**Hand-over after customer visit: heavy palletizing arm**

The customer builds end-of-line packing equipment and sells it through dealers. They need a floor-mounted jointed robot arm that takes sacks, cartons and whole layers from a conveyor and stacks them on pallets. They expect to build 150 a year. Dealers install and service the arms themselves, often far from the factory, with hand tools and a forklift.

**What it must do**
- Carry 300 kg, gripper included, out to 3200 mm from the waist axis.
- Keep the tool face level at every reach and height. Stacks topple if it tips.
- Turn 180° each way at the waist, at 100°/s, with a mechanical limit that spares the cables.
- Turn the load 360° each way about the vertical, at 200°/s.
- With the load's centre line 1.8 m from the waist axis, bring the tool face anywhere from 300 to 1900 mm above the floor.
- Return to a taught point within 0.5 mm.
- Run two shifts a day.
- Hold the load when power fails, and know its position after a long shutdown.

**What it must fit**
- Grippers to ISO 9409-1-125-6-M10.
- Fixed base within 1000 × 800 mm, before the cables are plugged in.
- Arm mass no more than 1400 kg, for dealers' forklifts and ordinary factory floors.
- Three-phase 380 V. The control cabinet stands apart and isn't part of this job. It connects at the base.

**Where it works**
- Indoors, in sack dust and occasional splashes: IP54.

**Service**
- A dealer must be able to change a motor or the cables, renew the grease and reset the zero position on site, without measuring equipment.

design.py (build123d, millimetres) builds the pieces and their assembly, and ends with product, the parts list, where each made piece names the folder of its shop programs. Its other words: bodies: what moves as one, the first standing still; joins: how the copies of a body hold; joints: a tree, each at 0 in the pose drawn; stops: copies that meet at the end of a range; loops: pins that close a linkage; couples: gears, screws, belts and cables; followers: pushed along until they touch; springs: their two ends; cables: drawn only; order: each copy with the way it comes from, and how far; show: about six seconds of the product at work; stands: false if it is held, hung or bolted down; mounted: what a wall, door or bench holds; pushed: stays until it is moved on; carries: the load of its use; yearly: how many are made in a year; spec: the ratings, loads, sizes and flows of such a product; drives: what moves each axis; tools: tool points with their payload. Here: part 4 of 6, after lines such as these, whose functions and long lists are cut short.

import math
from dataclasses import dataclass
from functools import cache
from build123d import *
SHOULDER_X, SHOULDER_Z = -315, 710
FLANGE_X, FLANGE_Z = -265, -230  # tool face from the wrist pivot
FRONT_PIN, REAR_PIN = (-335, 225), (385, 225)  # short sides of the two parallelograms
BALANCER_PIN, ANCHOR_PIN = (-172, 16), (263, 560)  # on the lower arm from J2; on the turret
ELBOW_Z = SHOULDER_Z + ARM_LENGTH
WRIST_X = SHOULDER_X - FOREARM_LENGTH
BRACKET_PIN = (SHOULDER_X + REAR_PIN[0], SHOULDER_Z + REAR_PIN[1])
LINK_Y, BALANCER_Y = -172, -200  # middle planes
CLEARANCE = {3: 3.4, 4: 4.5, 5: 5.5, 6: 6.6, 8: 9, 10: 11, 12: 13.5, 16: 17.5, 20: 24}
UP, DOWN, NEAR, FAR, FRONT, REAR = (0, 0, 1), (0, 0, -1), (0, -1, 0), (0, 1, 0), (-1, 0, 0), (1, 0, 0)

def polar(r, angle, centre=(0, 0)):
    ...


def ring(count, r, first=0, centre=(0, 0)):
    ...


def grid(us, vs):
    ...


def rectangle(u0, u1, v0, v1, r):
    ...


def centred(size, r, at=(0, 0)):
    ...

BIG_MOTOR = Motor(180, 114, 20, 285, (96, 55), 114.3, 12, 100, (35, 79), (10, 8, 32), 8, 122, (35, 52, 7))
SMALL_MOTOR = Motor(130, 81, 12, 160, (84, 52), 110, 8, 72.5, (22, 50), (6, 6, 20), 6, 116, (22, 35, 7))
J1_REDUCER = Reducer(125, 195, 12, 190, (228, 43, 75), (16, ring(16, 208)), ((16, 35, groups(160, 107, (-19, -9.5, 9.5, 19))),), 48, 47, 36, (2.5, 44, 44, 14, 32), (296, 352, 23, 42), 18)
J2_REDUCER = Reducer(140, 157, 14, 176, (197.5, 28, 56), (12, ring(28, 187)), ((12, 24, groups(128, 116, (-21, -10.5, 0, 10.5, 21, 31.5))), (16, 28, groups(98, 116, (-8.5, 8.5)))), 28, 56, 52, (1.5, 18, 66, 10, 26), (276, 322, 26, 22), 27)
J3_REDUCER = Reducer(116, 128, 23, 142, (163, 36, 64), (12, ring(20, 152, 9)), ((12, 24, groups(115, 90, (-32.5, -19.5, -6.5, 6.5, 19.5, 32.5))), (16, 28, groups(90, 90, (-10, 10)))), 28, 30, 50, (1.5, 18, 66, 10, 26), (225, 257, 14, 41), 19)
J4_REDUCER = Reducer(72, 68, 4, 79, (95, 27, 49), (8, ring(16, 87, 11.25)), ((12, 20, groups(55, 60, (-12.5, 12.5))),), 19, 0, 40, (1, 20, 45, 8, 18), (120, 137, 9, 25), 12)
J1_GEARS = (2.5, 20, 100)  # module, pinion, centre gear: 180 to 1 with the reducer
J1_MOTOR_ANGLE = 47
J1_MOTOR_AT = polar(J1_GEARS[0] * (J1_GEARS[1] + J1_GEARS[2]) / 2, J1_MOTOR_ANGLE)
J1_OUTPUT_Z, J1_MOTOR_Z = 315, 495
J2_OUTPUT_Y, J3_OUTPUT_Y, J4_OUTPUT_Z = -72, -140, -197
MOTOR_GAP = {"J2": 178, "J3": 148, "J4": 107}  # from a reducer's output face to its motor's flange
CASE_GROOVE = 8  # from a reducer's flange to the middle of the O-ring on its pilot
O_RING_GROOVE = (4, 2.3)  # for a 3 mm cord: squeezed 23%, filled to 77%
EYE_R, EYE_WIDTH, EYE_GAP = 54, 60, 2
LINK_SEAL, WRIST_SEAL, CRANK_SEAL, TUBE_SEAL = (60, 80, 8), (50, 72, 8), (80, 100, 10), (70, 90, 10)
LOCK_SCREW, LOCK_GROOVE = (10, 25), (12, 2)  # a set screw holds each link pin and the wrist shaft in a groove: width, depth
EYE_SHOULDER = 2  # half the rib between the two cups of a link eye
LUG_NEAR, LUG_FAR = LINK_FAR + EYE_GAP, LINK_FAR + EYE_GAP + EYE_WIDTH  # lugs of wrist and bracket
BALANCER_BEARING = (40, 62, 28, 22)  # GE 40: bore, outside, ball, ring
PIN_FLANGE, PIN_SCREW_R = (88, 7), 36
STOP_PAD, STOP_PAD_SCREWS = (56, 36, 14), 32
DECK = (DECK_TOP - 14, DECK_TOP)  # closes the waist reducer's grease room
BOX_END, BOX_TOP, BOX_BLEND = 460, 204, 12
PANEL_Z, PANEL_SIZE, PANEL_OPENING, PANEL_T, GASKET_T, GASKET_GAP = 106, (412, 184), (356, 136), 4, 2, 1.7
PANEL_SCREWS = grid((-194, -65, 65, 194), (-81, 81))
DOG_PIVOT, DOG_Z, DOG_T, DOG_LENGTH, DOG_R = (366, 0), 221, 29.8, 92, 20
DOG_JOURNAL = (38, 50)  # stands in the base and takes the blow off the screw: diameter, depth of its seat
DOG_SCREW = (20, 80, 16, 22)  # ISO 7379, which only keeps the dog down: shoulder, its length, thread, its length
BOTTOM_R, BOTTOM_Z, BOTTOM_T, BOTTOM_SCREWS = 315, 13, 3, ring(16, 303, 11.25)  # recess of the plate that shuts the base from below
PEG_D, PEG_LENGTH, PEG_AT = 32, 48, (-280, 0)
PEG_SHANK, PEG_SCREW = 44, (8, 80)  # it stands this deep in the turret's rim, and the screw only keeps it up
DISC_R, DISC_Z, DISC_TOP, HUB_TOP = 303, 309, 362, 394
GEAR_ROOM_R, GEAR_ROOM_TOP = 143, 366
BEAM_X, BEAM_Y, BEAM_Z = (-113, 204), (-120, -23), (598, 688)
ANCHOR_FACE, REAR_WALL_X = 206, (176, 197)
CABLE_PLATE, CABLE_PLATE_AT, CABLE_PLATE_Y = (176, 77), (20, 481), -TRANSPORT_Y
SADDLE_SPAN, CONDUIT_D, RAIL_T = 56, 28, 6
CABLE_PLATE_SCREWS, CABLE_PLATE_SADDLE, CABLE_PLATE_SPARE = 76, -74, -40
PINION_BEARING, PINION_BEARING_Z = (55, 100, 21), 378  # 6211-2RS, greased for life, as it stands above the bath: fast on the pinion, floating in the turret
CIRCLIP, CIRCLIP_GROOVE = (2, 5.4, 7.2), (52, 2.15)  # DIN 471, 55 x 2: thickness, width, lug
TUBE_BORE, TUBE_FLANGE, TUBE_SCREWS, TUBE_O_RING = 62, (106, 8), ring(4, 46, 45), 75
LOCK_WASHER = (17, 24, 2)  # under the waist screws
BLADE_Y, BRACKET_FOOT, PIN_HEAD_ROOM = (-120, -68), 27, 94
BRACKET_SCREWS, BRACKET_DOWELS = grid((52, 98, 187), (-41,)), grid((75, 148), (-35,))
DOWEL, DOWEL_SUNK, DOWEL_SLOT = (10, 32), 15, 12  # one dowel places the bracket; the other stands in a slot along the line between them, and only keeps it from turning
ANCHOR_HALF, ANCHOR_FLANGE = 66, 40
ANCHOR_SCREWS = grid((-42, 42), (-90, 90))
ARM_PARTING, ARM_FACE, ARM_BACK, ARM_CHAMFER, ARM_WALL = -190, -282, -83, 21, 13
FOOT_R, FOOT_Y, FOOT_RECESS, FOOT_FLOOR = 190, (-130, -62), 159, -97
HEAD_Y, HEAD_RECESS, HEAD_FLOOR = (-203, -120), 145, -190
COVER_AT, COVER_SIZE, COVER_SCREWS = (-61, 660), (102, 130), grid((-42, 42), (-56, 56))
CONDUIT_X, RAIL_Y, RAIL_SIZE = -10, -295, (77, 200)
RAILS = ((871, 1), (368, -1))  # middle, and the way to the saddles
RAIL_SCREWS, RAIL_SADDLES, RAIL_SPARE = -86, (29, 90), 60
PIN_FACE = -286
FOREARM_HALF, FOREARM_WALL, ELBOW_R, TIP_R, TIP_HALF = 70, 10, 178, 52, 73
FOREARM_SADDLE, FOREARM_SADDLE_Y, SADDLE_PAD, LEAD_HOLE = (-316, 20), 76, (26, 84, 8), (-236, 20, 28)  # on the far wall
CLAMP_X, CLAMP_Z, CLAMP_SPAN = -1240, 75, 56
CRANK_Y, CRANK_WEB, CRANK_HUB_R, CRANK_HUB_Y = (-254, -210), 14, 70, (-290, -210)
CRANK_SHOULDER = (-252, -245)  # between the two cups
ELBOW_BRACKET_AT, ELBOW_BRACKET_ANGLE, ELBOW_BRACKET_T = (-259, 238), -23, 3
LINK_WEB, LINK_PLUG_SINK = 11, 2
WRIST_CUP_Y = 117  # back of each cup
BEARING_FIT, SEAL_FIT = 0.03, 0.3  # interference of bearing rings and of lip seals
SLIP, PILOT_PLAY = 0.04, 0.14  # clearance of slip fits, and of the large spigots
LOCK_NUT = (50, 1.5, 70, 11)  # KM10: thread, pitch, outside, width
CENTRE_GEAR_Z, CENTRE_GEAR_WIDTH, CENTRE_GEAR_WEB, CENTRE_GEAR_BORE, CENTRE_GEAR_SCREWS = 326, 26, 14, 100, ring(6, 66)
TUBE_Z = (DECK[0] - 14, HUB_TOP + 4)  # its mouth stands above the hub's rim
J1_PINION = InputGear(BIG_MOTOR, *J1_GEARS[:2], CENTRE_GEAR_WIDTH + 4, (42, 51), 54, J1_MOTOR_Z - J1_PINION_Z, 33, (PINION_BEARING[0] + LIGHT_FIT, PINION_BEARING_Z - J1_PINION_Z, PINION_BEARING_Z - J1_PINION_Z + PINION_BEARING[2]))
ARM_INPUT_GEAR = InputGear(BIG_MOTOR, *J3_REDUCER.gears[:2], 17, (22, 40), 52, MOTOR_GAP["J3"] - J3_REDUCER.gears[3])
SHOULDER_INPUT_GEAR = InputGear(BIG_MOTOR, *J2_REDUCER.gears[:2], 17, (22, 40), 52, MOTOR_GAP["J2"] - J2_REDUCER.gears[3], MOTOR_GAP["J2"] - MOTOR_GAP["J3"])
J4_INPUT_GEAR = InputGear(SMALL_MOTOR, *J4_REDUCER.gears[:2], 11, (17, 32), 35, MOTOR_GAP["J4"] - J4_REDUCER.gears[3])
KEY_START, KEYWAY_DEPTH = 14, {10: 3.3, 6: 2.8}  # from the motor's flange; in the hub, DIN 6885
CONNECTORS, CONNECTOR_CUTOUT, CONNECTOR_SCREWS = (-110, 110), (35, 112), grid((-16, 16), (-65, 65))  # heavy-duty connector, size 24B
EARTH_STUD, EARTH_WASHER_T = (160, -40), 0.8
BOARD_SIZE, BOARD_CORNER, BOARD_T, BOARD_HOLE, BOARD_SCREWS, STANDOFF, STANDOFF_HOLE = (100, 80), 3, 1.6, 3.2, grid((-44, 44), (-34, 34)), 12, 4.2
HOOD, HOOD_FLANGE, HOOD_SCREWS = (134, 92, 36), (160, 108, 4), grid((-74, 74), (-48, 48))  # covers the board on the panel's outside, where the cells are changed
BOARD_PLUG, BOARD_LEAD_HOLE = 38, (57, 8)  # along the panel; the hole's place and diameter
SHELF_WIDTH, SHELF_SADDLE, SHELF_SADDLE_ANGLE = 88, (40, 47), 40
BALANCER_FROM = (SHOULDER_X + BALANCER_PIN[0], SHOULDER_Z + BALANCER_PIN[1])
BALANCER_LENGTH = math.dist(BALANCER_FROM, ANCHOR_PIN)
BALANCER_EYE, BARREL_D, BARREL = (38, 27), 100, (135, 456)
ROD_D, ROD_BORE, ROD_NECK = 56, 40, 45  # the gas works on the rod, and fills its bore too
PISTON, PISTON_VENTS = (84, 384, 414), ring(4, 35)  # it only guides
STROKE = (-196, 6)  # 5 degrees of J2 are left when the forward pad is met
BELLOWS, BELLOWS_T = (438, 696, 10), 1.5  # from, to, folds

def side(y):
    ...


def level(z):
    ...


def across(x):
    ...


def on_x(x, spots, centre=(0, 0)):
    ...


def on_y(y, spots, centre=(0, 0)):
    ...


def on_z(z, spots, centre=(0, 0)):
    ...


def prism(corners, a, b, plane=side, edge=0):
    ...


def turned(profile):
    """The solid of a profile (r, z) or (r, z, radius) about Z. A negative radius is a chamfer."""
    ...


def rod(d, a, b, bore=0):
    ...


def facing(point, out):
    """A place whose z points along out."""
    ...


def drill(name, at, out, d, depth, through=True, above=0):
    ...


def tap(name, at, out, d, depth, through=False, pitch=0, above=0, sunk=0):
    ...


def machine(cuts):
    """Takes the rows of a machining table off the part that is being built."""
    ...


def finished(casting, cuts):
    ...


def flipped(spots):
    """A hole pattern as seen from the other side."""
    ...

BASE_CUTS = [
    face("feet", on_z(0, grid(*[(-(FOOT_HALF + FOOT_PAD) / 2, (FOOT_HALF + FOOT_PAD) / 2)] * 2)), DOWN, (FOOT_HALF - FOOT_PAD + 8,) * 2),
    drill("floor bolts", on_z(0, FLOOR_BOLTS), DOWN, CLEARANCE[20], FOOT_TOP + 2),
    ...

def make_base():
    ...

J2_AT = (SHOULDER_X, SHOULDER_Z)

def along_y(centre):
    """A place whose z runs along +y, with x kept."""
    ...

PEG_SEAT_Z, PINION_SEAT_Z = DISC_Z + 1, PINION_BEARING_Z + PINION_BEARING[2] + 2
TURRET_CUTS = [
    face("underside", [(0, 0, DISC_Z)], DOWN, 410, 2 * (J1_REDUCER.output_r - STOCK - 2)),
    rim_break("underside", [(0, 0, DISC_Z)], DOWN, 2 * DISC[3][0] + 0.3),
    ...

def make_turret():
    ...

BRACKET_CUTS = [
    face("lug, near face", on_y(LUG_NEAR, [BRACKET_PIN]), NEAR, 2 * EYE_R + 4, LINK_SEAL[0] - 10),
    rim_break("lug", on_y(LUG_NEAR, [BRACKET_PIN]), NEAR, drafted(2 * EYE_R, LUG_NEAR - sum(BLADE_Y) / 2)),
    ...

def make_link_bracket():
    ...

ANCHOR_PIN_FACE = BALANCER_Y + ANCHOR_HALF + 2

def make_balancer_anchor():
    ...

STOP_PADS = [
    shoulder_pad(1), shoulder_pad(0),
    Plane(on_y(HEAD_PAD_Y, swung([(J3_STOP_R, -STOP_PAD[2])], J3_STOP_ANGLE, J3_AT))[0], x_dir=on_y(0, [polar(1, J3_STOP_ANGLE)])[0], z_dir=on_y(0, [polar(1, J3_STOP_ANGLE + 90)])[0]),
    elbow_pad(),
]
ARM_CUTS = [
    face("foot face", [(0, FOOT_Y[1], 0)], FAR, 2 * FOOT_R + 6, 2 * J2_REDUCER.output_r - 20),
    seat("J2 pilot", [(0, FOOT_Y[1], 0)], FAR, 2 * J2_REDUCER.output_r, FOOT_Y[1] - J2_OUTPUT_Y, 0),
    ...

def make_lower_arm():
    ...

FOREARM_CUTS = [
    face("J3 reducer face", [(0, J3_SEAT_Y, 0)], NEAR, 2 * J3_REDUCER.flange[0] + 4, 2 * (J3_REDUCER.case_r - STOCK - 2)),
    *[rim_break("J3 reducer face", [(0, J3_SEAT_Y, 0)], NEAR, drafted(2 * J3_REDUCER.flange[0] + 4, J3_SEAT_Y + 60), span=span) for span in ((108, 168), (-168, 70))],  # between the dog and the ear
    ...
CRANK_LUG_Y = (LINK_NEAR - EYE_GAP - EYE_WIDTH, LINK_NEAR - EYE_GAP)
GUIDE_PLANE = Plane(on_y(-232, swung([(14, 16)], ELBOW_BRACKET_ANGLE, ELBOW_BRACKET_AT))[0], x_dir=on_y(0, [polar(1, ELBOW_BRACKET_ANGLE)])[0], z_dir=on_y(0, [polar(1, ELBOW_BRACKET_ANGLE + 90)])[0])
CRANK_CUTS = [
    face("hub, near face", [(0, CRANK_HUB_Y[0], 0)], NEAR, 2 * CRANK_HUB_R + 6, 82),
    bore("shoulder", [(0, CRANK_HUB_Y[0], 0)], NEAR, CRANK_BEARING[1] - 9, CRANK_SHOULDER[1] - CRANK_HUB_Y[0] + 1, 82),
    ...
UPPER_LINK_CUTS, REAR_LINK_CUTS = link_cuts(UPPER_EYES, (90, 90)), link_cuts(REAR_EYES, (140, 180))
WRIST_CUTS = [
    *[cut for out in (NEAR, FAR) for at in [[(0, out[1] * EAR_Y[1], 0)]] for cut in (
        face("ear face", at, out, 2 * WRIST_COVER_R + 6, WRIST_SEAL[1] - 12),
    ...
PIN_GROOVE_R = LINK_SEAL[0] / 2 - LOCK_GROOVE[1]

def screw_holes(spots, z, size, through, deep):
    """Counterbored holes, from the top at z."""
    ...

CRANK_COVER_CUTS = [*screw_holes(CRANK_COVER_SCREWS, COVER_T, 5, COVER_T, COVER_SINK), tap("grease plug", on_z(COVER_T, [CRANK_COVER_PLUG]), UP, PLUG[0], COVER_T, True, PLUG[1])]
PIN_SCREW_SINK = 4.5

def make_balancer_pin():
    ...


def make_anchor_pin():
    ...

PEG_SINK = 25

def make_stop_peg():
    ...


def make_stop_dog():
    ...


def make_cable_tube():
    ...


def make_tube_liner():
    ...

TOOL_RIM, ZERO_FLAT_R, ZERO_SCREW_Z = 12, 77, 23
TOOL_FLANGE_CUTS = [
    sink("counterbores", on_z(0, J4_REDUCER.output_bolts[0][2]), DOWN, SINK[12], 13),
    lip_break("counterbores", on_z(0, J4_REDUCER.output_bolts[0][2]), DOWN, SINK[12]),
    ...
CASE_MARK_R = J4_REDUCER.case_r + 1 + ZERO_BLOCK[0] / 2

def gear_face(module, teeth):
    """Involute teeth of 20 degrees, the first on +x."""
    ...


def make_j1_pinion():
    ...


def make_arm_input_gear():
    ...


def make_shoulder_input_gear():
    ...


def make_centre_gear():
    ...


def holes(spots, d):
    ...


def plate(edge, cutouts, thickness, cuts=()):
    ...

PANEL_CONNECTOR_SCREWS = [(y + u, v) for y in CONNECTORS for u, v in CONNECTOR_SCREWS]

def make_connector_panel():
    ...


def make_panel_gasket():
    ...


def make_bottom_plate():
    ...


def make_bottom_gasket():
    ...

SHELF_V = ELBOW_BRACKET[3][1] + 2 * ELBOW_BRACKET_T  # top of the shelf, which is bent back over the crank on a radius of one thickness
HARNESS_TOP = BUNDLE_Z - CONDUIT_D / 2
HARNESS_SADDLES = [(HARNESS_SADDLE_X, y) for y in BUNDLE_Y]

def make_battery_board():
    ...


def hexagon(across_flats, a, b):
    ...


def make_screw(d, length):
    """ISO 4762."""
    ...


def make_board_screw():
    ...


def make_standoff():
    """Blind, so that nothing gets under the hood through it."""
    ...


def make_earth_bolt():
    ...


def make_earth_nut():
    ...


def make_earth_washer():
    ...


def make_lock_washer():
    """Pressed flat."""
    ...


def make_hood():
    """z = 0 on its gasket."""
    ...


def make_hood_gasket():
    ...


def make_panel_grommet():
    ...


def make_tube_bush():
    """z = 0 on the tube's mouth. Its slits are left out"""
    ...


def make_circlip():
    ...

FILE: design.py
def make_wall_grommet():
    r, lip = LEAD_HOLE[2], 2.5
    return turned([(r - 4, -lip, 2), (r + 4, -lip), (r + 4, 0), (r, 0), (r, FOREARM_WALL), (r + 2, FOREARM_WALL), (r, FOREARM_WALL + lip), (r - 4, FOREARM_WALL + lip, 2)])


@cache
def make_shim(size):
    return rod(size[1] - 0.2, 0, size[2], size[0] + 0.1)


def make_dowel():
    r, length = DOWEL[0] / 2, DOWEL[1]
    return turned([(0, 0), (r, 0, -1), (r, length, -1), (0, length)])


def make_shoulder_screw():
    shoulder, length, r, tip = (DOG_SCREW[0] - SLIP) / 2, DOG_SCREW[1], DOG_SCREW[2] / 2, -DOG_SCREW[1] - DOG_SCREW[3]
    with BuildPart() as screw:
        add(turned([(0, tip), (r, tip, -0.6), (r, -length), (shoulder, -length), (shoulder, 0), (15, 0), (15, 14, -1), (0, 14)]))
        add(hexagon(10, 6, 14), mode=Mode.SUBTRACT)
    return screw.part


def make_grease_plug():
    with BuildPart() as plug:
        add(turned([(0, -8), (4.3, -8), (5, -7.3), (5, 0), (7, 0), (7, 3.5), (6.5, 4), (0, 4)]))
        add(hexagon(5, -1, 4), mode=Mode.SUBTRACT)
    return plug.part


@cache
def make_o_ring(bore_d, cord=3):
    return Solid.make_torus((bore_d + cord) / 2, cord / 2)


@cache
def make_key(motor):
    width, height, length = motor.key
    with BuildPart() as key:
        with BuildSketch(across(0)):
            SlotOverall(length, width, rotation=90)
        extrude(amount=height)
    return key.part


@cache
def make_lip_seal(size):
    """Air side on z = 0."""
    r, h, w = size[0] / 2 - SEAL_FIT, (size[1] - size[0] + 3 * SEAL_FIT) / 2, size[2]
    case = [(0.93, 0), (1, 0.1), (1, 0.9), (0.93, 1), (0.76, 1), (0.72, 0.28)]
    lip = [(0.3, 0.28), (0.42, 0.66), (0.3, 0.95), (0.23, 0.95), (0, 0.72), (0.205, 0.28), (0.22, 0)]
    return turned([(r + a * h, b * w) for a, b in case] + [(r + a * w, b * w) for a, b in lip])


def raceway(size, z):
    """Radius of a taper bearing's cup at z."""
    return size[1] / 2 - 0.18 * (size[1] - size[0]) + z * math.tan(math.radians(14))


@cache
def make_cup(size):
    """Outer ring of a taper roller bearing, its back on z = 0."""
    r, width = size[1] / 2, size[4]
    return turned([(raceway(size, 0) + 0.04, 0), (r - 1, 0), (r, 1), (r, width), (raceway(size, width) + 0.04, width)])


@cache
def make_cone(size):
    """Inner ring with its rollers, its back at the bearing's width."""
    r, width, roller = size[0] / 2, size[2], 0.21 * (size[1] - size[0])
    low, high = width - 0.87 * size[3], width - 0.19 * size[3]
    inner = lambda z: raceway(size, z) - roller / math.cos(math.radians(14)) + 0.1
    with BuildPart() as cone:
        add(turned([(r, width - size[3]), (inner(low) + 1, width - size[3]), (inner(low) + 1, low - 1), (inner(low), low - 1), (inner(high), high), (inner(high) + 2.5, high), (inner(high) + 2.5, width), (r + 1, width), (r, width - 1)]))
        middle = (low + high) / 2
        with Locations(*[Rot(0, 0, 22.5 * k) * Pos(raceway(size, middle) - roller / 2 / math.cos(math.radians(14)), 0, middle) * Rot(0, 14, 0) for k in range(16)]):
            Cylinder(roller / 2, high - low - 2)
    return cone.part


@cache
def make_ball_bearing_ring(size, outer):
    bore_d, outside, width = size
    between = bore_d / 2 + 0.3 * (outside - bore_d) / 2
    edge, race, chamfer_r, play = (outside / 2, between + 0.03, outside / 2 - 1, 0.03) if outer else (bore_d / 2, between, bore_d / 2 + 1, 0)
    balls = [(race, 0.75 * width + play), (race + 9, 0.75 * width + play), (race + 9, 0.25 * width - play), (race, 0.25 * width - play)]
    return turned([(race, 0), (chamfer_r, 0), (edge, 1), (edge, width - 1), (chamfer_r, width), (race, width), *balls])


def make_lock_nut():
    with BuildPart() as nut:
        add(turned([(LOCK_NUT[0] / 2, 0), (30.5, 0), (LOCK_NUT[2] / 2, 2.5), (LOCK_NUT[2] / 2, LOCK_NUT[3]), (LOCK_NUT[0] / 2, LOCK_NUT[3])]))
        with PolarLocations(LOCK_NUT[2] / 2, 4):
            Box(5, 6, 3 * LOCK_NUT[3], mode=Mode.SUBTRACT)
    return nut.part


def make_spherical_ball():
    with BuildPart() as ball:
        Sphere(26.5)
        r, half = BALANCER_BEARING[0] / 2, BALANCER_BEARING[2] / 2
        add(turned([(r, 0.6 - half), (r + 0.6, -half), (30, -half), (30, half), (r + 0.6, half), (r, half - 0.6)]), mode=Mode.INTERSECT)
    return ball.part


def make_spherical_ring():
    with BuildPart() as outer:
        add(rod(BALANCER_BEARING[1], -BALANCER_BEARING[3] / 2, BALANCER_BEARING[3] / 2))
        Sphere(26.54, mode=Mode.SUBTRACT)
    return outer.part


def make_stop_pad():
    spots = grid((-STOP_PAD_SCREWS / 2, STOP_PAD_SCREWS / 2), (0,))
    return plate(centred(STOP_PAD[:2], 3), [], STOP_PAD[2], screw_holes(spots, STOP_PAD[2], 6, STOP_PAD[2], 10))


SADDLE_T = 2


def make_saddle():
    """A two-hole saddle over the conduit, which runs along y."""
    r, foot = CONDUIT_D / 2, SADDLE_SPAN / 2
    with BuildPart() as saddle:
        with BuildSketch():
            SlotCenterToCenter(SADDLE_SPAN, 17)
        extrude(amount=SADDLE_T)
        add(prism([(-r - SADDLE_T, 0, 0), (r + SADDLE_T, 0, 0), (r + SADDLE_T, 2 * r + SADDLE_T, r + 1.9), (-r - SADDLE_T, 2 * r + SADDLE_T, r + 1.9)], -8.5, 8.5))
        add(prism([(-r - 3.5, 1, 0), (r + 3.5, 1, 0), (r + 3.5, 2 * r + 3.5, r + 3.4), (-r - 3.5, 2 * r + 3.5, r + 3.4)], -2, 2))
        add(prism([(-r, -1, 0), (r, -1, 0), (r, 2 * r, r - 0.1), (-r, 2 * r, r - 0.1)], -10, 10), mode=Mode.SUBTRACT)
        with Locations((-foot, 0), (foot, 0)):
            Hole(CLEARANCE[6] / 2)
    return saddle.part


def make_connector():
    """Bulkhead housing with its insert; z = 0 on the panel."""
    with BuildPart() as housing:
        add(prism(centred((43, 140), 4), 0, 4, level))
        add(prism(centred((38, 116), 4), 4, 27, level))
        add(prism(centred((33, 108), 2), -20, 0, level))
        add(prism(centred((30, 106), 2), 14, 27, level), mode=Mode.SUBTRACT)
        with Locations((0, 0, 14)), GridLocations(13, 8, 2, 12):
            Cylinder(1.25, 11, align=(Align.CENTER, Align.CENTER, Align.MIN))
        with Locations(*CONNECTOR_SCREWS):
            Hole(CLEARANCE[4] / 2)
    return housing.part


def make_connector_lever():
    with BuildPart() as lever:
        add(prism([(34, 10, 4), (54, 9, 4), (76, 30, 4), (72, 47, 3), (52, 42, 3), (30, 50, 3), (36, 30, 6)], -21, 21, across))
        add(prism(rectangle(20, 68, 0, 60, 1), -19, 19, across), mode=Mode.SUBTRACT)
    return lever.part


# Servo motors

def octagon(width, r=5):
    return [(*polar(width / 2 / math.cos(math.pi / 8), 22.5 + 45 * k), r) for k in range(8)]


def motor_sizes(motor):
    """Width of the frame, and the z of the winding's two ends, of the brake and of the rear shield."""
    return motor.frame - 4, -motor.flange - 14, -0.66 * motor.body, -0.72 * motor.body, -motor.body + 14


def motor_sockets(motor):
    """Places of the power and the feedback socket, each with its size."""
    flat = motor_sizes(motor)[0] / 2
    return [(Pos(flat, 0, -0.8 * motor.body) * Rot(0, 90, 0), POWER_PLUG if motor is BIG_MOTOR else J4_POWER_PLUG), (Pos(motor.cap[0] / 2, 0, -motor.body - 30) * Rot(0, 90, 0), SIGNAL_PLUG)]


POWER_PLUG, J4_POWER_PLUG, SIGNAL_PLUG = (36, 42, 22, 82), (23, 28, 12, 46), (18, 24, 10, 42)  # thread, body, socket height, stand-off of the elbow
MOTOR_SEAL_Z = -3


@cache
def make_motor_housing(motor):
    width, front, back, brake, shield = motor_sizes(motor)
    shaft, seal = motor.shaft[0], motor.seal[1] / 2
    with BuildPart() as housing:
        add(prism(centred((motor.frame,) * 2, 2), -motor.flange, 0, level) & rod(2 * motor.corner, -motor.flange, 0))
        add(rod(motor.spigot - 2 * SLIP, 0, 4))
        add(prism(octagon(width), -motor.flange, -motor.body, level, (0, 4)))
        with Locations(*[Rot(0, 0, 45 + 90 * k) * Pos(width / 2, v * width / 18, z) for k in range(4) for v in (-3, -1.5, 0, 1.5, 3) for z in (-0.42 * motor.body,)]):  # cooling grooves
            Box(8, width / 30, 0.46 * motor.body, mode=Mode.SUBTRACT)
        with Locations(*[Rot(0, 0, 45 + 90 * k) * Pos(width / 2, v * width / 18, -motor.body) for k in range(4) for v in (-3, -2, 2, 3)]):
            Box(5, width / 44, 0.56 * motor.body, mode=Mode.SUBTRACT)
        add(prism(octagon(width + 5), -0.68 * motor.body, -0.71 * motor.body, level))
        add(prism((0, 0, motor.cap[0] / 2), -motor.body + 1, -motor.body - motor.cap[1], level, (0, 4)))
        with Locations(*[(*spot, -motor.body) for spot in ring(4, motor.cap[0] / 2, 45)]):
            Cylinder(6, motor.cap[1] - 12, align=(Align.CENTER, Align.CENTER, Align.MAX))
        if motor is BIG_MOTOR:  # brake terminal box
            add(prism(rectangle(-22, 22, -0.72 * motor.body, -0.52 * motor.body, 4), 4 - width / 2, -width / 2 - 24, across, (0, 3)))
        for place, plug in motor_sockets(motor):
            add(place * rod(plug[0], -4, plug[2]))
        add(turned([(0, 5), (seal, 5), (seal, MOTOR_SEAL_Z), (shaft / 2 + 0.5, MOTOR_SEAL_Z), (shaft / 2 + 0.5, -6), (shaft + 2, -6), (shaft + 2, front + 8), (width / 2 - 9, front + 8), (width / 2 - 9, shield + 10), (shaft * 0.8, shield + 10), (shaft * 0.8, shield - 6),
                    (motor.cap[0] / 2 - 3, shield - 6), (motor.cap[0] / 2 - 3, -motor.body - motor.cap[1] + 3), (0, -motor.body - motor.cap[1] + 3)]), mode=Mode.SUBTRACT)
        with Locations(*on_z(0, ring(4, motor.bolt_r, 45))):
            Cylinder(CLEARANCE[motor.bolt] / 2, 2 * motor.flange, mode=Mode.SUBTRACT)
    return housing.part


@cache
def make_motor_stator(motor):
    width, front, back, _, _ = motor_sizes(motor)
    r, air = width / 2 - 9, 0.27 * width + 0.8
    return turned([(air, back + 16), (air + 4, back + 16), (air + 4, back, 4), (r - 6, back, 4), (r - 6, back + 16), (r, back + 16), (r, front - 16), (r - 6, front - 16), (r - 6, front, 4), (air + 4, front, 4), (air + 4, front - 16), (air, front - 16)])


@cache
def make_motor_bearing(motor):
    return rod(2 * motor.shaft[0] + 4, motor_sizes(motor)[1] + 8, -6, motor.shaft[0] + 5.06)


@cache
def make_motor_rear_bearing(motor):
    shield = motor_sizes(motor)[4]
    return rod(1.6 * motor.shaft[0], shield - 6, shield + 10, 0.8 * motor.shaft[0] + 0.06)


@cache
def make_motor_brake(motor):
    """Magnet body and pressure plate, either side of the rotor's friction disc."""
    width, _, _, brake, shield = motor_sizes(motor)
    r, hub = 0.36 * width, 0.4 * motor.shaft[0] + 6
    return turned([(hub, brake), (r, brake), (r, shield + 10), (hub, shield + 10), (hub, brake - 9.2), (r - 8, brake - 9.2), (r - 8, brake - 3.8), (hub, brake - 3.8)])


@cache
def make_motor_encoder(motor):
    shield = motor_sizes(motor)[4]
    return turned([(0, shield - 44), (30, shield - 44), (30, shield - 6), (motor.shaft[0] * 0.8 - 1, shield - 6), (motor.shaft[0] * 0.8 - 1, shield - 9), (5.1, shield - 9), (5.1, shield - 31), (0, shield - 31)])


def key_place(motor):
    width, height, length = motor.key
    return Pos(motor.shaft[0] / 2 + KEYWAY_DEPTH[width] - 0.3 - height, 0, KEY_START + length / 2)


def shaft_cuts(motor):
    return [tap("draw screw", [(0, 0, motor.shaft[1])], UP, motor.draw_screw, 20)]


@cache
def make_motor_rotor(motor):
    width, front, back, brake, shield = motor_sizes(motor)
    r, rear, drum = (motor.shaft[0] - 0.02) / 2, 0.4 * motor.shaft[0], 0.27 * width
    with BuildPart() as rotor:
        add(turned([(0, motor.shaft[1]), (r - 0.5, motor.shaft[1]), (r, motor.shaft[1] - 0.5), (r, -6.2), (r + 2.5, -6.2), (r + 2.5, front + 7.9), (r + 6, front + 7.9), (r + 6, front - 16), (drum, front - 16), (drum, back + 16), (rear + 4, back + 16),
                    (rear + 4, brake - 4), (0.36 * width - 10, brake - 4), (0.36 * width - 10, brake - 9), (rear + 4, brake - 9), (rear + 4, shield + 10.1), (rear, shield + 10.1), (rear, shield - 8), (5, shield - 8), (5, shield - 30), (0, shield - 30)]))
        add(key_place(motor) * make_key(motor), mode=Mode.SUBTRACT)
        machine(shaft_cuts(motor))
    return rotor.part


@cache
def make_plug(size):
    """A right-angle plug; z = 0 at the foot of its socket, the cable leaves toward -x."""
    thread, body, socket, elbow = size
    with BuildPart() as plug:
        add(rod(body + 2, 2, socket + 8))
        add(rod(body - 4, socket, elbow - body / 2))
        revolve(level(elbow - body / 2) * Face(Wire.make_circle(body / 2 - 2)), Axis((-body / 2, 0, elbow - body / 2), NEAR), 90)
        add(facing((-body / 2, 0, elbow), FRONT) * turned([(0, 0), (body / 2, 0), (body / 2, 0.4 * body), (0.4 * body, 0.4 * body), (0.4 * body, 1.1 * body), (0, 1.1 * body)]))
        add(rod(thread, 0, socket), mode=Mode.SUBTRACT)
    return plug.part


def plug_exit(size):
    return Vector(-1.6 * size[1], 0, size[3])


# Cycloidal reducers

def reducer_levels(reducer):
    """z of the front main bearing, the two discs, and the rear flange."""
    _, _, width, bearing = reducer.bearings
    disc = bearing + width
    return bearing, disc, disc + reducer.disc, disc + 2 * reducer.disc - 1


def crank_spots(reducer):
    return flipped(ring(3, reducer.crank_r, reducer.first_crank))


def post_spots(reducer):
    return flipped(ring(3, 0.62 * reducer.carrier_r, reducer.first_crank + 60))


def output_threads(reducer):
    return [tap("output screws", on_z(0, flipped(spots)), DOWN, size, depth) for size, depth, spots in reducer.output_bolts]


def seal_ring(r):
    """Bore of the O-ring that lies in a groove on this radius."""
    return round(2 * r - 3)


def case_ring(reducer):
    return seal_ring(reducer.case_r - O_RING_GROOVE[1] / 2)


CASE_MARK_CUTS = [tap("zero block screw", [(-CASE_MARK_R, 0, J4_REDUCER.flange[1])], DOWN, 5, 10)]


@cache
def make_reducer_case(reducer):
    (flange, start, end), r, inner = reducer.flange, reducer.case_r - PILOT_PLAY / 2, reducer.bearings[1] / 2
    bearing, disc, _, rear = reducer_levels(reducer)
    tail, pins, seal = reducer.case_r - 6, reducer.bearings[0] / 2 + 4, reducer.carrier_r + 5
    nose = [(flange - 1, reducer.nose), (flange, reducer.nose + 1)] if reducer is J1_REDUCER else [(r, reducer.nose), (r, start), (flange, start)]
    with BuildPart() as case:
        add(turned([(seal, reducer.nose), *nose, (flange, end), (r, end), (r, end + 17), (tail, end + 19), (tail, reducer.length), (inner, reducer.length), (inner, rear), (pins, rear), (pins, disc), (inner, disc), (inner, reducer.nose + 7), (seal, reducer.nose + 7)]))
        add(rod(2 * flange, end + CASE_GROOVE - O_RING_GROOVE[0] / 2, end + CASE_GROOVE + O_RING_GROOVE[0] / 2, 2 * (reducer.case_r - O_RING_GROOVE[1])), mode=Mode.SUBTRACT)
        size, spots = reducer.case_bolts
        if reducer is J1_REDUCER:  # scallops for the screw heads
            with Locations(*on_z(start, ring(16, flange - 2))):
                Cylinder(32, start, align=(Align.CENTER, Align.CENTER, Align.MAX), mode=Mode.SUBTRACT)
        machine([drill("case screws", on_z(start, spots), DOWN, CLEARANCE[size], end - start), *CASE_MARK_CUTS * (reducer is J4_REDUCER)])
    return case.part


@cache
def make_reducer_carrier(reducer):
    """The output flange, joined to the rear flange by three posts."""
    bearing, disc, _, rear = reducer_levels(reducer)
    r, race, out = reducer.carrier_r, reducer.bearings[0] / 2, reducer.output_r - PILOT_PLAY / 2
    module, _, planet, _, deep = reducer.gears
    lip = [(out, 10), (r, 10)] if out > r else []
    with BuildPart() as carrier:
        add(turned([(reducer.bore_r, 0), (out - 0.5, 0), (out, 0.5), *lip, (min(r, out), bearing), (race, bearing), (race, disc), (reducer.bore_r, disc)]))
        add(rod(2 * race, rear, reducer.length, 2 * reducer.bore_r))
        with Locations(*post_spots(reducer)):
            add(rod(0.36 * r, disc - 2, rear + 2))
        with Locations(*crank_spots(reducer)):
            add(turned([(0, 0), (module * (planet / 2 + 1) + 1.5, 0), (module * (planet / 2 + 1) + 1.5, deep + 1), (0.13 * r + 0.03, deep + 1), (0.13 * r + 0.03, reducer.length - 4), (0, reducer.length - 4)]), mode=Mode.SUBTRACT)
        if reducer is J1_REDUCER:
            add(turned([(0, 0), (80, 0), (80, 10), (58, 10), (58, deep + 1), (0, deep + 1)]), mode=Mode.SUBTRACT)
        add(rod(2 * reducer.output_r - 4, 0, 2.3, 2 * reducer.output_r - 12), mode=Mode.SUBTRACT)
        machine(output_threads(reducer))
    return carrier.part


@cache
def make_reducer_disc(reducer):
    _, first, second, _ = reducer_levels(reducer)
    r = reducer.carrier_r
    return plate((0, 0, reducer.bearings[0] / 2 + 3), [(0, 0, reducer.bore_r + 2), *holes(crank_spots(reducer), 0.32 * r + 0.1), *holes(post_spots(reducer), 0.36 * r + 6)], second - first - 1)


@cache
def make_reducer_bearing(reducer):
    bore_d, outside, width, _ = reducer.bearings
    return rod(outside, 0.05, width, bore_d + 0.06)


@cache
def make_reducer_seal(reducer):
    r = reducer.carrier_r
    return turned([(r + 1.5, 0), (r + 5 + SEAL_FIT, 0), (r + 5 + SEAL_FIT, 7), (r + 4, 7), (r + 3.5, 2), (r + 2.5, 2), (r + 2, 6.5), (r - 2 * SEAL_FIT, 5)])


@cache
def make_reducer_crank(reducer):
    """A crankshaft with its roller cages and its planet gear."""
    module, _, teeth, start, end = reducer.gears
    _, disc, _, rear = reducer_levels(reducer)
    r, cage = 0.13 * reducer.carrier_r, 0.16 * reducer.carrier_r
    with BuildPart() as crank:
        if reducer is J1_REDUCER:
            add(rod(module * teeth - 0.4, start, end))
        else:
            extrude(level(start) * gear_face(module, teeth), end - start, UP)
        add(turned([(0, start + 1), (r, start + 1), (r, disc + 0.1), (cage, disc + 0.1), (cage, rear - 0.1), (r, rear - 0.1), (r, reducer.length - 4.1), (0, reducer.length - 4.1)]))
    return crank.part


SLEEVE_FLANGE = J1_OUTPUT_Z - CENTRE_GEAR_Z
SLEEVE_CUTS = [tap("centre gear screws", on_z(SLEEVE_FLANGE, CENTRE_GEAR_SCREWS), DOWN, 8, 14)]


def make_j1_input_sleeve():
    r, (module, teeth, _, start, end), spigot = J1_REDUCER.bore_r - 0.03, J1_REDUCER.gears, (CENTRE_GEAR_BORE - SLIP) / 2
    sun, top = module * teeth / 2 - 0.2, SLEEVE_FLANGE - 10
    return finished(turned([(38, top), (spigot, top), (spigot, SLEEVE_FLANGE), (78, SLEEVE_FLANGE), (78, 9.9), (r, 9.9), (r, start), (sun, start), (sun, end), (r, end), (r, J1_REDUCER.length - 8), (38, J1_REDUCER.length - 8)]), SLEEVE_CUTS)


# Balancer: along z from the pin on the arm, its pins along y

def balancer_eye(z, toward):
    r, width = BALANCER_EYE
    with BuildPart() as eye:
        add(prism((0, z, r), -width / 2, width / 2, edge=2))
        add(prism([(-25, z, 0), (25, z, 0), (22, toward, 0), (-22, toward, 0)], 1 - width / 2, width / 2 - 1))
        add(prism((0, z, (BALANCER_BEARING[1] - BEARING_FIT) / 2), -width, width), mode=Mode.SUBTRACT)
    return eye.part


def make_balancer_cylinder():
    r, bore_r, low, high = BARREL_D / 2, PISTON[0] / 2, PISTON[1] + STROKE[0], PISTON[2] + STROKE[1]
    with BuildPart() as cylinder:
        add(turned([(0, BARREL[0] - 16), (30, BARREL[0] - 16), (r, BARREL[0], 10), (r, BARREL[1], 2), (ROD_D / 2 + 0.04, BARREL[1]), (ROD_D / 2 + 0.04, high), (bore_r, high), (bore_r, low), (bore_r - 6, low), (bore_r - 6, BARREL[0] + 6), (0, BARREL[0] + 6)]))
        add(balancer_eye(0, BARREL[0] - 12))
        add(facing((-r + 3, 0, BARREL[0] + 14), FRONT) * hexagon(19, 0, 14))  # filling valve
    return cylinder.part


def make_balancer_rod():
    with BuildPart() as piston:
        add(turned([(ROD_BORE / 2, PISTON[1]), (PISTON[0] / 2 - 0.04, PISTON[1]), (PISTON[0] / 2 - 0.04, PISTON[2]), (ROD_D / 2, PISTON[2]), (ROD_D / 2, BELLOWS[1]), (ROD_NECK / 2, BELLOWS[1] + 6),
                    (ROD_NECK / 2, BALANCER_LENGTH - 58), (0, BALANCER_LENGTH - 58), (0, BELLOWS[1] - 16), (ROD_BORE / 2, BELLOWS[1] - 16)]))
        machine([drill("vents", on_z(PISTON[2], PISTON_VENTS), UP, 8, PISTON[2] - PISTON[1])])
        add(balancer_eye(BALANCER_LENGTH, BALANCER_LENGTH - 60))
    return piston.part


def make_bellows_cuff():
    return rod(BARREL_D + 2 * BELLOWS_T, BELLOWS[0], BARREL[1], BARREL_D)


def make_bellows():
    (_, end, folds), big, small = BELLOWS, BARREL_D / 2 - BELLOWS_T, ROD_D / 2
    pitch = (end - BARREL[1] - 24) / folds
    inside = [(big, BARREL[1]), (big, BARREL[1] + 4)]
    for k in range(folds):
        crest = max(48 - 2 * k, 42)
        inside += [(crest - 10, BARREL[1] + 6 + pitch * (k + 0.4)), (crest, BARREL[1] + 6 + pitch * (k + 0.9))]
    inside += [(small, end - 14), (small, end)]
    bends = [5 * (1 < k < len(inside) - 2) for k in range(len(inside))]
    return turned([(r, z, bend) for (r, z), bend in zip(inside, bends)] + [(r + BELLOWS_T + 0.7 * bool(bend), z, bend) for (r, z), bend in zip(inside[::-1], bends[::-1])])


@cache
def make_hose_clip(d):
    with BuildPart() as clip:
        add(rod(d + 1.4, 0, 12, d - 0.2))
        add(prism((d / 2 + 5.2, 6, 5), -11, 11))
        add(Pos(d / 2 + 5.2, 0, 6) * Rot(90, 0, 0) * hexagon(7, 10, 16))
    return clip.part


# ---------------------------------------------------------------- places

ARM_PLACE, ELBOW, WRIST = Pos(SHOULDER_X, 0, SHOULDER_Z), Pos(SHOULDER_X, 0, ELBOW_Z), Pos(WRIST_X, 0, ELBOW_Z)
ANCHOR_PLACE = Pos(ANCHOR_PIN[0], 0, ANCHOR_PIN[1])
OVER = Rot(180, 0, 0)
REDUCERS = {"J1": J1_REDUCER, "J2": J2_REDUCER, "J3": J3_REDUCER, "J4": J4_REDUCER}
REDUCER_PLACE = {"J1": Pos(0, 0, J1_OUTPUT_Z) * OVER, "J2": along_y(J2_AT) * Pos(0, 0, J2_OUTPUT_Y), "J3": along_y((SHOULDER_X, ELBOW_Z)) * Pos(0, 0, J3_OUTPUT_Y), "J4": WRIST * Pos(FLANGE_X, 0, J4_OUTPUT_Z)}
MOTORS = {"J1": BIG_MOTOR, "J2": BIG_MOTOR, "J3": BIG_MOTOR, "J4": SMALL_MOTOR}
SOCKET_ANGLE = {"J1": J1_MOTOR_ANGLE - 90, "J2": 0, "J3": 180, "J4": 90}  # the way the plugs point
PLUG_TURN = {"J1": (0, 90), "J2": (0, 90), "J3": (0, 90), "J4": (-125, -90)}  # power, feedback: 0 leads the cable toward the flange
MOTOR_PLACE = {axis: foot * Rot(0, 0, SOCKET_ANGLE[axis]) * OVER for axis, foot in (
    ("J1", Pos(*J1_MOTOR_AT, J1_MOTOR_Z)), *[(axis, REDUCER_PLACE[axis] * Pos(0, 0, gap)) for axis, gap in MOTOR_GAP.items()])}
GEARS = {"J1": J1_PINION, "J2": SHOULDER_INPUT_GEAR, "J3": ARM_INPUT_GEAR, "J4": J4_INPUT_GEAR}
GEAR_PLACE = {axis: MOTOR_PLACE[axis] * Pos(0, 0, gear.flange_z) * OVER for axis, gear in GEARS.items()}
BIG = ("J1", "J2", "J3")


def meshing(angle, phase, teeth, mate):
    """How far a gear of mate teeth is turned, that stands at this angle from a gear of these teeth turned by phase."""
    return angle + 180 + 180 / mate + (angle - phase) * teeth / mate


def crank_places(axis):
    reducer = REDUCERS[axis]
    return [REDUCER_PLACE[axis] * Pos(u, v) * Rot(0, 0, meshing(math.degrees(math.atan2(v, u)), SOCKET_ANGLE[axis], *reducer.gears[1:3])) for u, v in crank_spots(reducer)]


def reducer_at(axis, *levels):
    return [REDUCER_PLACE[axis] * Pos(0, 0, z) for z in levels]


def case_ring_place(axis):
    return REDUCER_PLACE[axis] * Pos(0, 0, REDUCERS[axis].flange[2] + CASE_GROOVE)


def disc_places(axis):
    return reducer_at(axis, *reducer_levels(REDUCERS[axis])[1:3])


def main_bearing_places(axis):
    bearing, disc, _, rear = reducer_levels(REDUCERS[axis])
    return [*reducer_at(axis, bearing), REDUCER_PLACE[axis] * Pos(0, 0, rear + disc - bearing) * OVER]


def heads(frame, points, out=UP):
    """Places of screws whose heads bear at these points of a frame."""
    return [frame * facing(point, out) for point in points]


def case_screws(axis):
    return heads(REDUCER_PLACE[axis], on_z(REDUCERS[axis].flange[1], REDUCERS[axis].case_bolts[1]), DOWN)


def output_screws(axis, row, grip):
    return heads(REDUCER_PLACE[axis], on_z(-grip, flipped(REDUCERS[axis].output_bolts[row][2])), DOWN)


def motor_screws(axis):
    return heads(MOTOR_PLACE[axis], on_z(-MOTORS[axis].flange, ring(4, MOTORS[axis].bolt_r, 45)), DOWN)


def plug_place(axis, k):
    return MOTOR_PLACE[axis] * motor_sockets(MOTORS[axis])[k][0] * Rot(0, 0, PLUG_TURN[axis][k])


def cut_named(cuts, name):
    return [(point, cut.out) for cut in cuts if cut.name == name for point in cut.at]


def ports(frame, cuts, *names):
    return [frame * facing(point, out) for name in names for point, out in cut_named(cuts, name)]


CENTRE_GEAR_PLACE = Pos(0, 0, CENTRE_GEAR_Z) * Rot(0, 0, meshing(J1_MOTOR_ANGLE + 180, SOCKET_ANGLE["J1"], *J1_GEARS[1:]))
SLEEVE_PLACE = CENTRE_GEAR_PLACE * Pos(0, 0, SLEEVE_FLANGE) * OVER
REAR_LINK_PLACE = Pos(BRACKET_PIN[0], LINK_Y, BRACKET_PIN[1])
UPPER_LINK_PLACE = WRIST * Pos(FRONT_PIN[0], LINK_Y, FRONT_PIN[1])
# Link pins, from their heads: in the bracket, the crank's rear leg, its front leg, the wrist
LINK_PINS = [facing(on_y(LUG_FAR, [BRACKET_PIN])[0], NEAR), *heads(ELBOW, on_y(CRANK_LUG_Y[0], [REAR_PIN, FRONT_PIN]), FAR), *heads(WRIST, on_y(LUG_FAR, [FRONT_PIN]), NEAR)]

LOCK_SCREWS = [place * Pos(0, 0, PIN_GROOVE_R + LOCK_SCREW[1] - EYE_R - 1) for frame, cuts in ((Location(), BRACKET_CUTS), (ELBOW, CRANK_CUTS), (WRIST, WRIST_CUTS)) for place in ports(frame, cuts, "pin set screw")]
LINK_PLUGS = [place * Pos(0, 0, -LINK_PLUG_SINK) for place in ports(REAR_LINK_PLACE, REAR_LINK_CUTS, "grease plug") + ports(UPPER_LINK_PLACE, UPPER_LINK_CUTS, "grease plug")]
EYE_MIDDLE = 1.5 * EYE_WIDTH + EYE_GAP
LINK_BEARINGS = [pin * Pos(0, 0, EYE_MIDDLE) * way * Pos(0, 0, EYE_SHOULDER) for pin in LINK_PINS for way in (OVER, Location())]
WRIST_SIDES = [WRIST * side(0).location, WRIST * along_y((0, 0))]  # z points outward: near, far
WRIST_BEARINGS = [place * Pos(0, 0, WRIST_CUP_Y) * OVER for place in WRIST_SIDES]
AXLE_PLACE = ELBOW * side(HEAD_FLOOR).location
CRANK_BEARINGS = [ELBOW * side(CRANK_SHOULDER[1]).location * OVER, ELBOW * side(CRANK_SHOULDER[0]).location]
CRANK_COVER_PLACE = ELBOW * side(CRANK_HUB_Y[0]).location
BALANCER_AXIS = Vector(ANCHOR_PIN[0] - BALANCER_FROM[0], 0, ANCHOR_PIN[1] - BALANCER_FROM[1]).normalized()
BALANCER_PLACE = Plane(on_y(BALANCER_Y, [BALANCER_FROM])[0], x_dir=BALANCER_AXIS.cross(Vector(FAR)), z_dir=BALANCER_AXIS).location
BALANCER_PINS = [Pos(BALANCER_FROM[0], 0, BALANCER_FROM[1]) * side(PIN_FACE).location, along_y(ANCHOR_PIN) * Pos(0, 0, ANCHOR_PIN_FACE)]
BALANCER_EYES = [pin * Pos(0, 0, -abs(mouth - BALANCER_Y)) for pin, mouth in zip(BALANCER_PINS, (PIN_FACE, ANCHOR_PIN_FACE))]
PANEL_PLACE = across(BOX_END + GASKET_GAP).location * Pos(0, PANEL_Z)
HOOD_PLACE = PANEL_PLACE * Pos(0, 0, PANEL_T + GASKET_GAP)
BOARD_PLACE = PANEL_PLACE * Pos(0, 0, STANDOFF)
BOTTOM_PLACE = Pos(0, 0, BOTTOM_Z - GASKET_GAP - BOTTOM_T)
RAIL_PLACES = [ARM_PLACE * side(RAIL_Y).location * Pos(CONDUIT_X, z) * Rot(0, 0, 90 - 90 * way) for z, way in RAILS]
CABLE_PLATE_PLACE = side(CABLE_PLATE_Y).location * Pos(*CABLE_PLATE_AT)
ARM_COVER_PLACE = ARM_PLACE * side(ARM_FACE - 2).location * Pos(*COVER_AT)
ELBOW_BRACKET_PLACE = ELBOW * side(CRANK_LUG_Y[0]).location * Pos(*ELBOW_BRACKET_AT) * Rot(0, 0, ELBOW_BRACKET_ANGLE)
GUIDE_PLACE = ELBOW * GUIDE_PLANE.location
LEAD_BRACKET_PLACE = ELBOW * Pos(CLAMP_X, 0, CLAMP_Z)
SADDLES = [*[rail * Pos(0, v, RAIL_T) for rail in RAIL_PLACES for v in RAIL_SADDLES], CABLE_PLATE_PLACE * Pos(CABLE_PLATE_SADDLE, 0) * Rot(0, 0, 90) * OVER,
           ELBOW * along_y(FOREARM_SADDLE) * Pos(0, 0, FOREARM_SADDLE_Y) * Rot(0, 0, 90)]
PLATE_SADDLE, SCREWED_SADDLES = 5, (1, 2, 3, 4, 6)  # by number: the one behind the cable plate is bolted from outside
BOLTED_SADDLES = [ELBOW_BRACKET_PLACE * Pos(SHELF_SADDLE[0], SHELF_V, ELBOW_BRACKET_T - SHELF_SADDLE[1]) * Rot(-90, 0, 0) * Rot(0, 0, SHELF_SADDLE_ANGLE),
                  *[Pos(*at, HARNESS_TOP) * Rot(0, 0, 90) for at in HARNESS_SADDLES]]  # on sheet too thin to tap
BASE_EARTH = ports(Location(), BASE_CUTS, "earth screw")[0]
PAD_PLACES = [ARM_PLACE * pad.location for pad in STOP_PADS]
PEG_PLACE = Pos(*PEG_AT, PEG_SEAT_Z) * OVER
FLANGE_PLACE = WRIST * Pos(FLANGE_X, 0, FLANGE_Z)
CASE_MARK_PLACE = REDUCER_PLACE["J4"] * Pos(-CASE_MARK_R, 0, J4_REDUCER.flange[1]) * OVER
FLANGE_MARK_PLACE = FLANGE_PLACE * Pos(-ZERO_FLAT_R, 0, ZERO_SCREW_Z) * Rot(0, -90, 0)
HERE = Location()
# Each reducer is filled on one side of its discs and drained on the other, so that new grease drives the old through and out
GREASE_PLUGS = [*ports(HERE, BASE_CUTS, "J1 drain"), *ports(HERE, TURRET_CUTS, "J1 filler", "J2 filler"), *ports(ARM_PLACE, ARM_CUTS, "J2 drain", "J3 drain"), *ports(ELBOW, FOREARM_CUTS, "J3 filler"),
                *ports(WRIST, WRIST_CUTS, "J4 filler"), *ports(FLANGE_PLACE, TOOL_FLANGE_CUTS, "J4 drain"), *ports(CRANK_COVER_PLACE, CRANK_COVER_CUTS, "grease plug")]

if __name__ == "__main__":
    assembly = Compound(children=[
        # base
        make_base(),  # Base-1
        Pos(0, 0, BOTTOM_Z - (GASKET_T + GASKET_GAP) / 2) * make_bottom_gasket(),  # Bottom gasket-1
        BOTTOM_PLACE * make_bottom_plate(),  # Bottom plate-1
        *[p * make_screw(5, 12) for p in heads(BOTTOM_PLACE, on_z(0, BOTTOM_SCREWS), DOWN)],  # Bottom screw
        across(BOX_END - (GASKET_T - GASKET_GAP) / 2).location * Pos(0, PANEL_Z) * make_panel_gasket(),  # Panel gasket-1
        PANEL_PLACE * make_connector_panel(),  # Connector panel-1
        *[p * make_screw(6, 14) for p in heads(PANEL_PLACE, on_z(PANEL_T, PANEL_SCREWS))],  # Panel screw
        *[PANEL_PLACE * Pos(y, 0, PANEL_T) * make_connector() for y in CONNECTORS],  # Connector
        *[PANEL_PLACE * Pos(y, 0, PANEL_T) * Rot(0, 0, a) * make_connector_lever() for y in CONNECTORS for a in (0, 180)],  # Connector lever
        *[p * make_screw(4, 8) for p in heads(PANEL_PLACE, on_z(PANEL_T + 4, PANEL_CONNECTOR_SCREWS))],  # Connector screw
        PANEL_PLACE * Pos(*EARTH_STUD) * OVER * make_earth_bolt(),  # Earth bolt-1
        *[p * make_earth_washer() for p in (PANEL_PLACE * Pos(*EARTH_STUD, PANEL_T), BASE_EARTH)],  # Earth washer
        BASE_EARTH * Pos(0, 0, EARTH_WASHER_T) * make_screw(8, 12),  # Earth screw-1
        *[PANEL_PLACE * Pos(*EARTH_STUD, PANEL_T + EARTH_WASHER_T + z) * make_earth_nut() for z in (0, 6.8)],  # Earth nut
        *[p * make_standoff() for p in heads(PANEL_PLACE, on_z(0, BOARD_SCREWS))],  # Standoff
        BOARD_PLACE * make_battery_board(),  # Battery board-1
        *[p * make_board_screw() for p in heads(BOARD_PLACE, on_z(BOARD_T, BOARD_SCREWS))],  # Board screw
        HOOD_PLACE * make_hood(),  # Battery hood-1
        HOOD_PLACE * Pos(0, 0, -(GASKET_T + GASKET_GAP) / 2) * make_hood_gasket(),  # Hood gasket-1
        PANEL_PLACE * Pos(BOARD_LEAD_HOLE[0], 0) * make_panel_grommet(),  # Panel grommet-1
        *[p * make_screw(4, 10) for p in heads(HOOD_PLACE, on_z(HOOD_FLANGE[2], HOOD_SCREWS))],  # Hood screw
        Pos(0, 0, DECK[1] - TUBE_SEAL[2] - 0.5) * make_lip_seal(TUBE_SEAL),  # Tube seal-1
        Pos(*DOG_PIVOT, DOG_Z) * make_stop_dog(),  # Stop dog-1
        Pos(*DOG_PIVOT, DOG_Z - DOG_JOURNAL[1] + DOG_SCREW[1]) * make_shoulder_screw(),  # Dog screw-1
        PEG_PLACE * make_stop_peg(),  # Stop peg-1
        PEG_PLACE * Pos(0, 0, PEG_LENGTH - PEG_SINK) * make_screw(*PEG_SCREW),  # Peg screw-1
        # waist
        REDUCER_PLACE["J1"] * make_reducer_case(J1_REDUCER),  # J1 reducer case-1
        REDUCER_PLACE["J1"] * make_reducer_carrier(J1_REDUCER),  # J1 reducer carrier-1
        *[p * make_reducer_disc(J1_REDUCER) for p in disc_places("J1")],  # J1 reducer disc
        *[p * make_reducer_bearing(J1_REDUCER) for p in main_bearing_places("J1")],  # J1 reducer bearing
        *[p * make_reducer_seal(J1_REDUCER) for p in reducer_at("J1", J1_REDUCER.nose)],  # J1 reducer seal
        *[p * make_reducer_crank(J1_REDUCER) for p in crank_places("J1")],  # J1 reducer crank
        SLEEVE_PLACE * make_j1_input_sleeve(),  # J1 reducer input-1
        *[p * make_o_ring(seal_ring(J1_REDUCER.output_r - 4)) for p in reducer_at("J1", 1.15)],  # J1 output O-ring
        case_ring_place("J1") * make_o_ring(case_ring(J1_REDUCER)),  # J1 case O-ring-1
        *[p * make_screw(16, 55) for p in case_screws("J1")],  # J1 case screw
        CENTRE_GEAR_PLACE * make_centre_gear(),  # Centre gear-1
        *[p * make_screw(8, 25) for p in heads(CENTRE_GEAR_PLACE, on_z(CENTRE_GEAR_WEB, CENTRE_GEAR_SCREWS))],  # Centre gear screw
        make_turret(),  # Turret-1
        *[p * make_lock_washer() for p in output_screws("J1", 0, HUB_TOP - J1_OUTPUT_Z)],  # J1 output washer
        *[p * make_screw(16, 110) for p in output_screws("J1", 0, HUB_TOP + LOCK_WASHER[2] - J1_OUTPUT_Z)],  # J1 output screw
        Pos(0, 0, GEAR_ROOM_TOP) * make_cable_tube(),  # Cable tube-1
        Pos(0, 0, TUBE_Z[0]) * make_tube_liner(),  # Tube liner-1
        Pos(0, 0, TUBE_Z[1]) * make_tube_bush(),  # Tube bush-1
        Pos(0, 0, GEAR_ROOM_TOP + 1.15) * make_o_ring(TUBE_O_RING),  # Tube O-ring-1
        *[p * make_screw(5, 16) for p in heads(HERE, on_z(GEAR_ROOM_TOP - TUBE_FLANGE[1], TUBE_SCREWS), DOWN)],  # Tube screw
        GEAR_PLACE["J1"] * make_j1_pinion(),  # J1 pinion-1
        Pos(*J1_MOTOR_AT, PINION_BEARING_Z) * make_ball_bearing_ring(PINION_BEARING, True),  # Pinion bearing outer-1
        Pos(*J1_MOTOR_AT, PINION_BEARING_Z) * make_ball_bearing_ring(PINION_BEARING, False),  # Pinion bearing inner-1
        Pos(*J1_MOTOR_AT, PINION_BEARING_Z + PINION_BEARING[2] + CIRCLIP_GROOVE[1] - CIRCLIP[0]) * make_circlip(),  # Pinion circlip-1
        make_link_bracket(),  # Link bracket-1
        *[p * make_screw(16, 45) for p in heads(HERE, on_z(BEAM_Z[1] + BRACKET_FOOT - 1, BRACKET_SCREWS))],  # Bracket screw
        *[p * make_dowel() for p in heads(HERE, on_z(BEAM_Z[1] - DOWEL_SUNK, BRACKET_DOWELS))],  # Bracket dowel
        # motors of J1, J2 and J3
        *[MOTOR_PLACE[a] * make_motor_housing(BIG_MOTOR) for a in BIG],  # Motor housing
        *[MOTOR_PLACE[a] * make_motor_stator(BIG_MOTOR) for a in BIG],  # Motor stator
        *[MOTOR_PLACE[a] * make_motor_rotor(BIG_MOTOR) for a in BIG],  # Motor rotor
        *[MOTOR_PLACE[a] * make_motor_bearing(BIG_MOTOR) for a in BIG],  # Motor front bearing
        *[MOTOR_PLACE[a] * make_motor_rear_bearing(BIG_MOTOR) for a in BIG],  # Motor rear bearing
        *[MOTOR_PLACE[a] * make_motor_brake(BIG_MOTOR) for a in BIG],  # Motor brake
        *[MOTOR_PLACE[a] * make_motor_encoder(BIG_MOTOR) for a in BIG],  # Motor encoder
        *[MOTOR_PLACE[a] * Pos(0, 0, MOTOR_SEAL_Z) * make_lip_seal(BIG_MOTOR.seal) for a in BIG],  # Motor seal
        *[MOTOR_PLACE[a] * key_place(BIG_MOTOR) * make_key(BIG_MOTOR) for a in BIG],  # Motor key
        *[MOTOR_PLACE[a] * Pos(0, 0, 1.15) * make_o_ring(BIG_MOTOR.o_ring) for a in BIG],  # Motor O-ring
        *[GEAR_PLACE[a] * Pos(0, 0, GEARS[a].screw_z) * OVER * make_screw(8, 70) for a in BIG],  # Draw screw
        *[p * make_screw(12, 35) for a in BIG for p in motor_screws(a)],  # Motor screw
        GEAR_PLACE["J2"] * make_shoulder_input_gear(),  # Shoulder input gear-1
        GEAR_PLACE["J3"] * make_arm_input_gear(),  # Arm input gear-1
        *[plug_place(a, 0) * make_plug(POWER_PLUG) for a in BIG],  # Power plug
        plug_place("J4", 0) * make_plug(J4_POWER_PLUG),  # J4 power plug-1
        *[plug_place(a, 1) * make_plug(SIGNAL_PLUG) for a in MOTORS],  # Small plug
        # shoulder
        REDUCER_PLACE["J2"] * make_reducer_case(J2_REDUCER),  # J2 reducer case-1
        REDUCER_PLACE["J2"] * make_reducer_carrier(J2_REDUCER),  # J2 reducer carrier-1
        *[p * make_reducer_disc(J2_REDUCER) for p in disc_places("J2")],  # J2 reducer disc
        *[p * make_reducer_bearing(J2_REDUCER) for p in main_bearing_places("J2")],  # J2 reducer bearing
        *[p * make_reducer_seal(J2_REDUCER) for p in reducer_at("J2", J2_REDUCER.nose)],  # J2 reducer seal
        *[p * make_reducer_crank(J2_REDUCER) for p in crank_places("J2")],  # J2 reducer crank
        *[p * make_o_ring(seal_ring(J2_REDUCER.output_r - 4)) for p in reducer_at("J2", 1.15)],  # J2 output O-ring
        case_ring_place("J2") * make_o_ring(case_ring(J2_REDUCER)),  # J2 case O-ring-1
        *[p * make_screw(12, 45) for p in case_screws("J2")],  # J2 case screw
        ARM_PLACE * make_lower_arm(),  # Lower arm-1
        *[p * make_screw(12, 45) for p in output_screws("J2", 0, J2_OUTPUT_Y - FOOT_FLOOR)],  # J2 outer screw
        *[p * make_screw(16, 50) for p in output_screws("J2", 1, J2_OUTPUT_Y - FOOT_FLOOR)],  # J2 inner screw
        *[p * make_stop_pad() for p in PAD_PLACES],  # Stop pad
        *[p * make_screw(6, 14) for pad in PAD_PLACES for p in heads(pad, on_z(STOP_PAD[2] - 10, grid((-STOP_PAD_SCREWS / 2, STOP_PAD_SCREWS / 2), (0,))))],  # Pad screw
        # balancer
        ANCHOR_PLACE * make_balancer_anchor(),  # Balancer anchor-1
        *[p * make_screw(16, 50) for p in heads(HERE, on_x(ANCHOR_FACE + ANCHOR_FLANGE - 16, ANCHOR_SCREWS, (BALANCER_Y, ANCHOR_PIN[1])), REAR)],  # Anchor screw
        BALANCER_PLACE * make_balancer_cylinder(),  # Balancer cylinder-1
        BALANCER_PLACE * make_balancer_rod(),  # Balancer rod-1
        BALANCER_PLACE * make_bellows(),  # Bellows-1
        BALANCER_PLACE * make_bellows_cuff(),  # Bellows cuff-1
        BALANCER_PLACE * Pos(0, 0, BELLOWS[0] + 3) * make_hose_clip(BARREL_D + 2 * BELLOWS_T),  # Large hose clip-1
        BALANCER_PLACE * Pos(0, 0, BELLOWS[1] - 13) * Rot(0, 0, 180) * make_hose_clip(ROD_D + 2 * BELLOWS_T),  # Small hose clip-1
        BALANCER_PINS[0] * make_balancer_pin(),  # Balancer pin-1
        BALANCER_PINS[1] * make_anchor_pin(),  # Anchor pin-1
        *[p * make_screw(6, 12) for pin in BALANCER_PINS for p in heads(pin, on_z(PIN_FLANGE[1] - PIN_SCREW_SINK, ring(4, PIN_SCREW_R)))],  # Pin screw
        *[p * make_spherical_ball() for p in BALANCER_EYES],  # Eye bearing ball
        *[p * make_spherical_ring() for p in BALANCER_EYES],  # Eye bearing ring
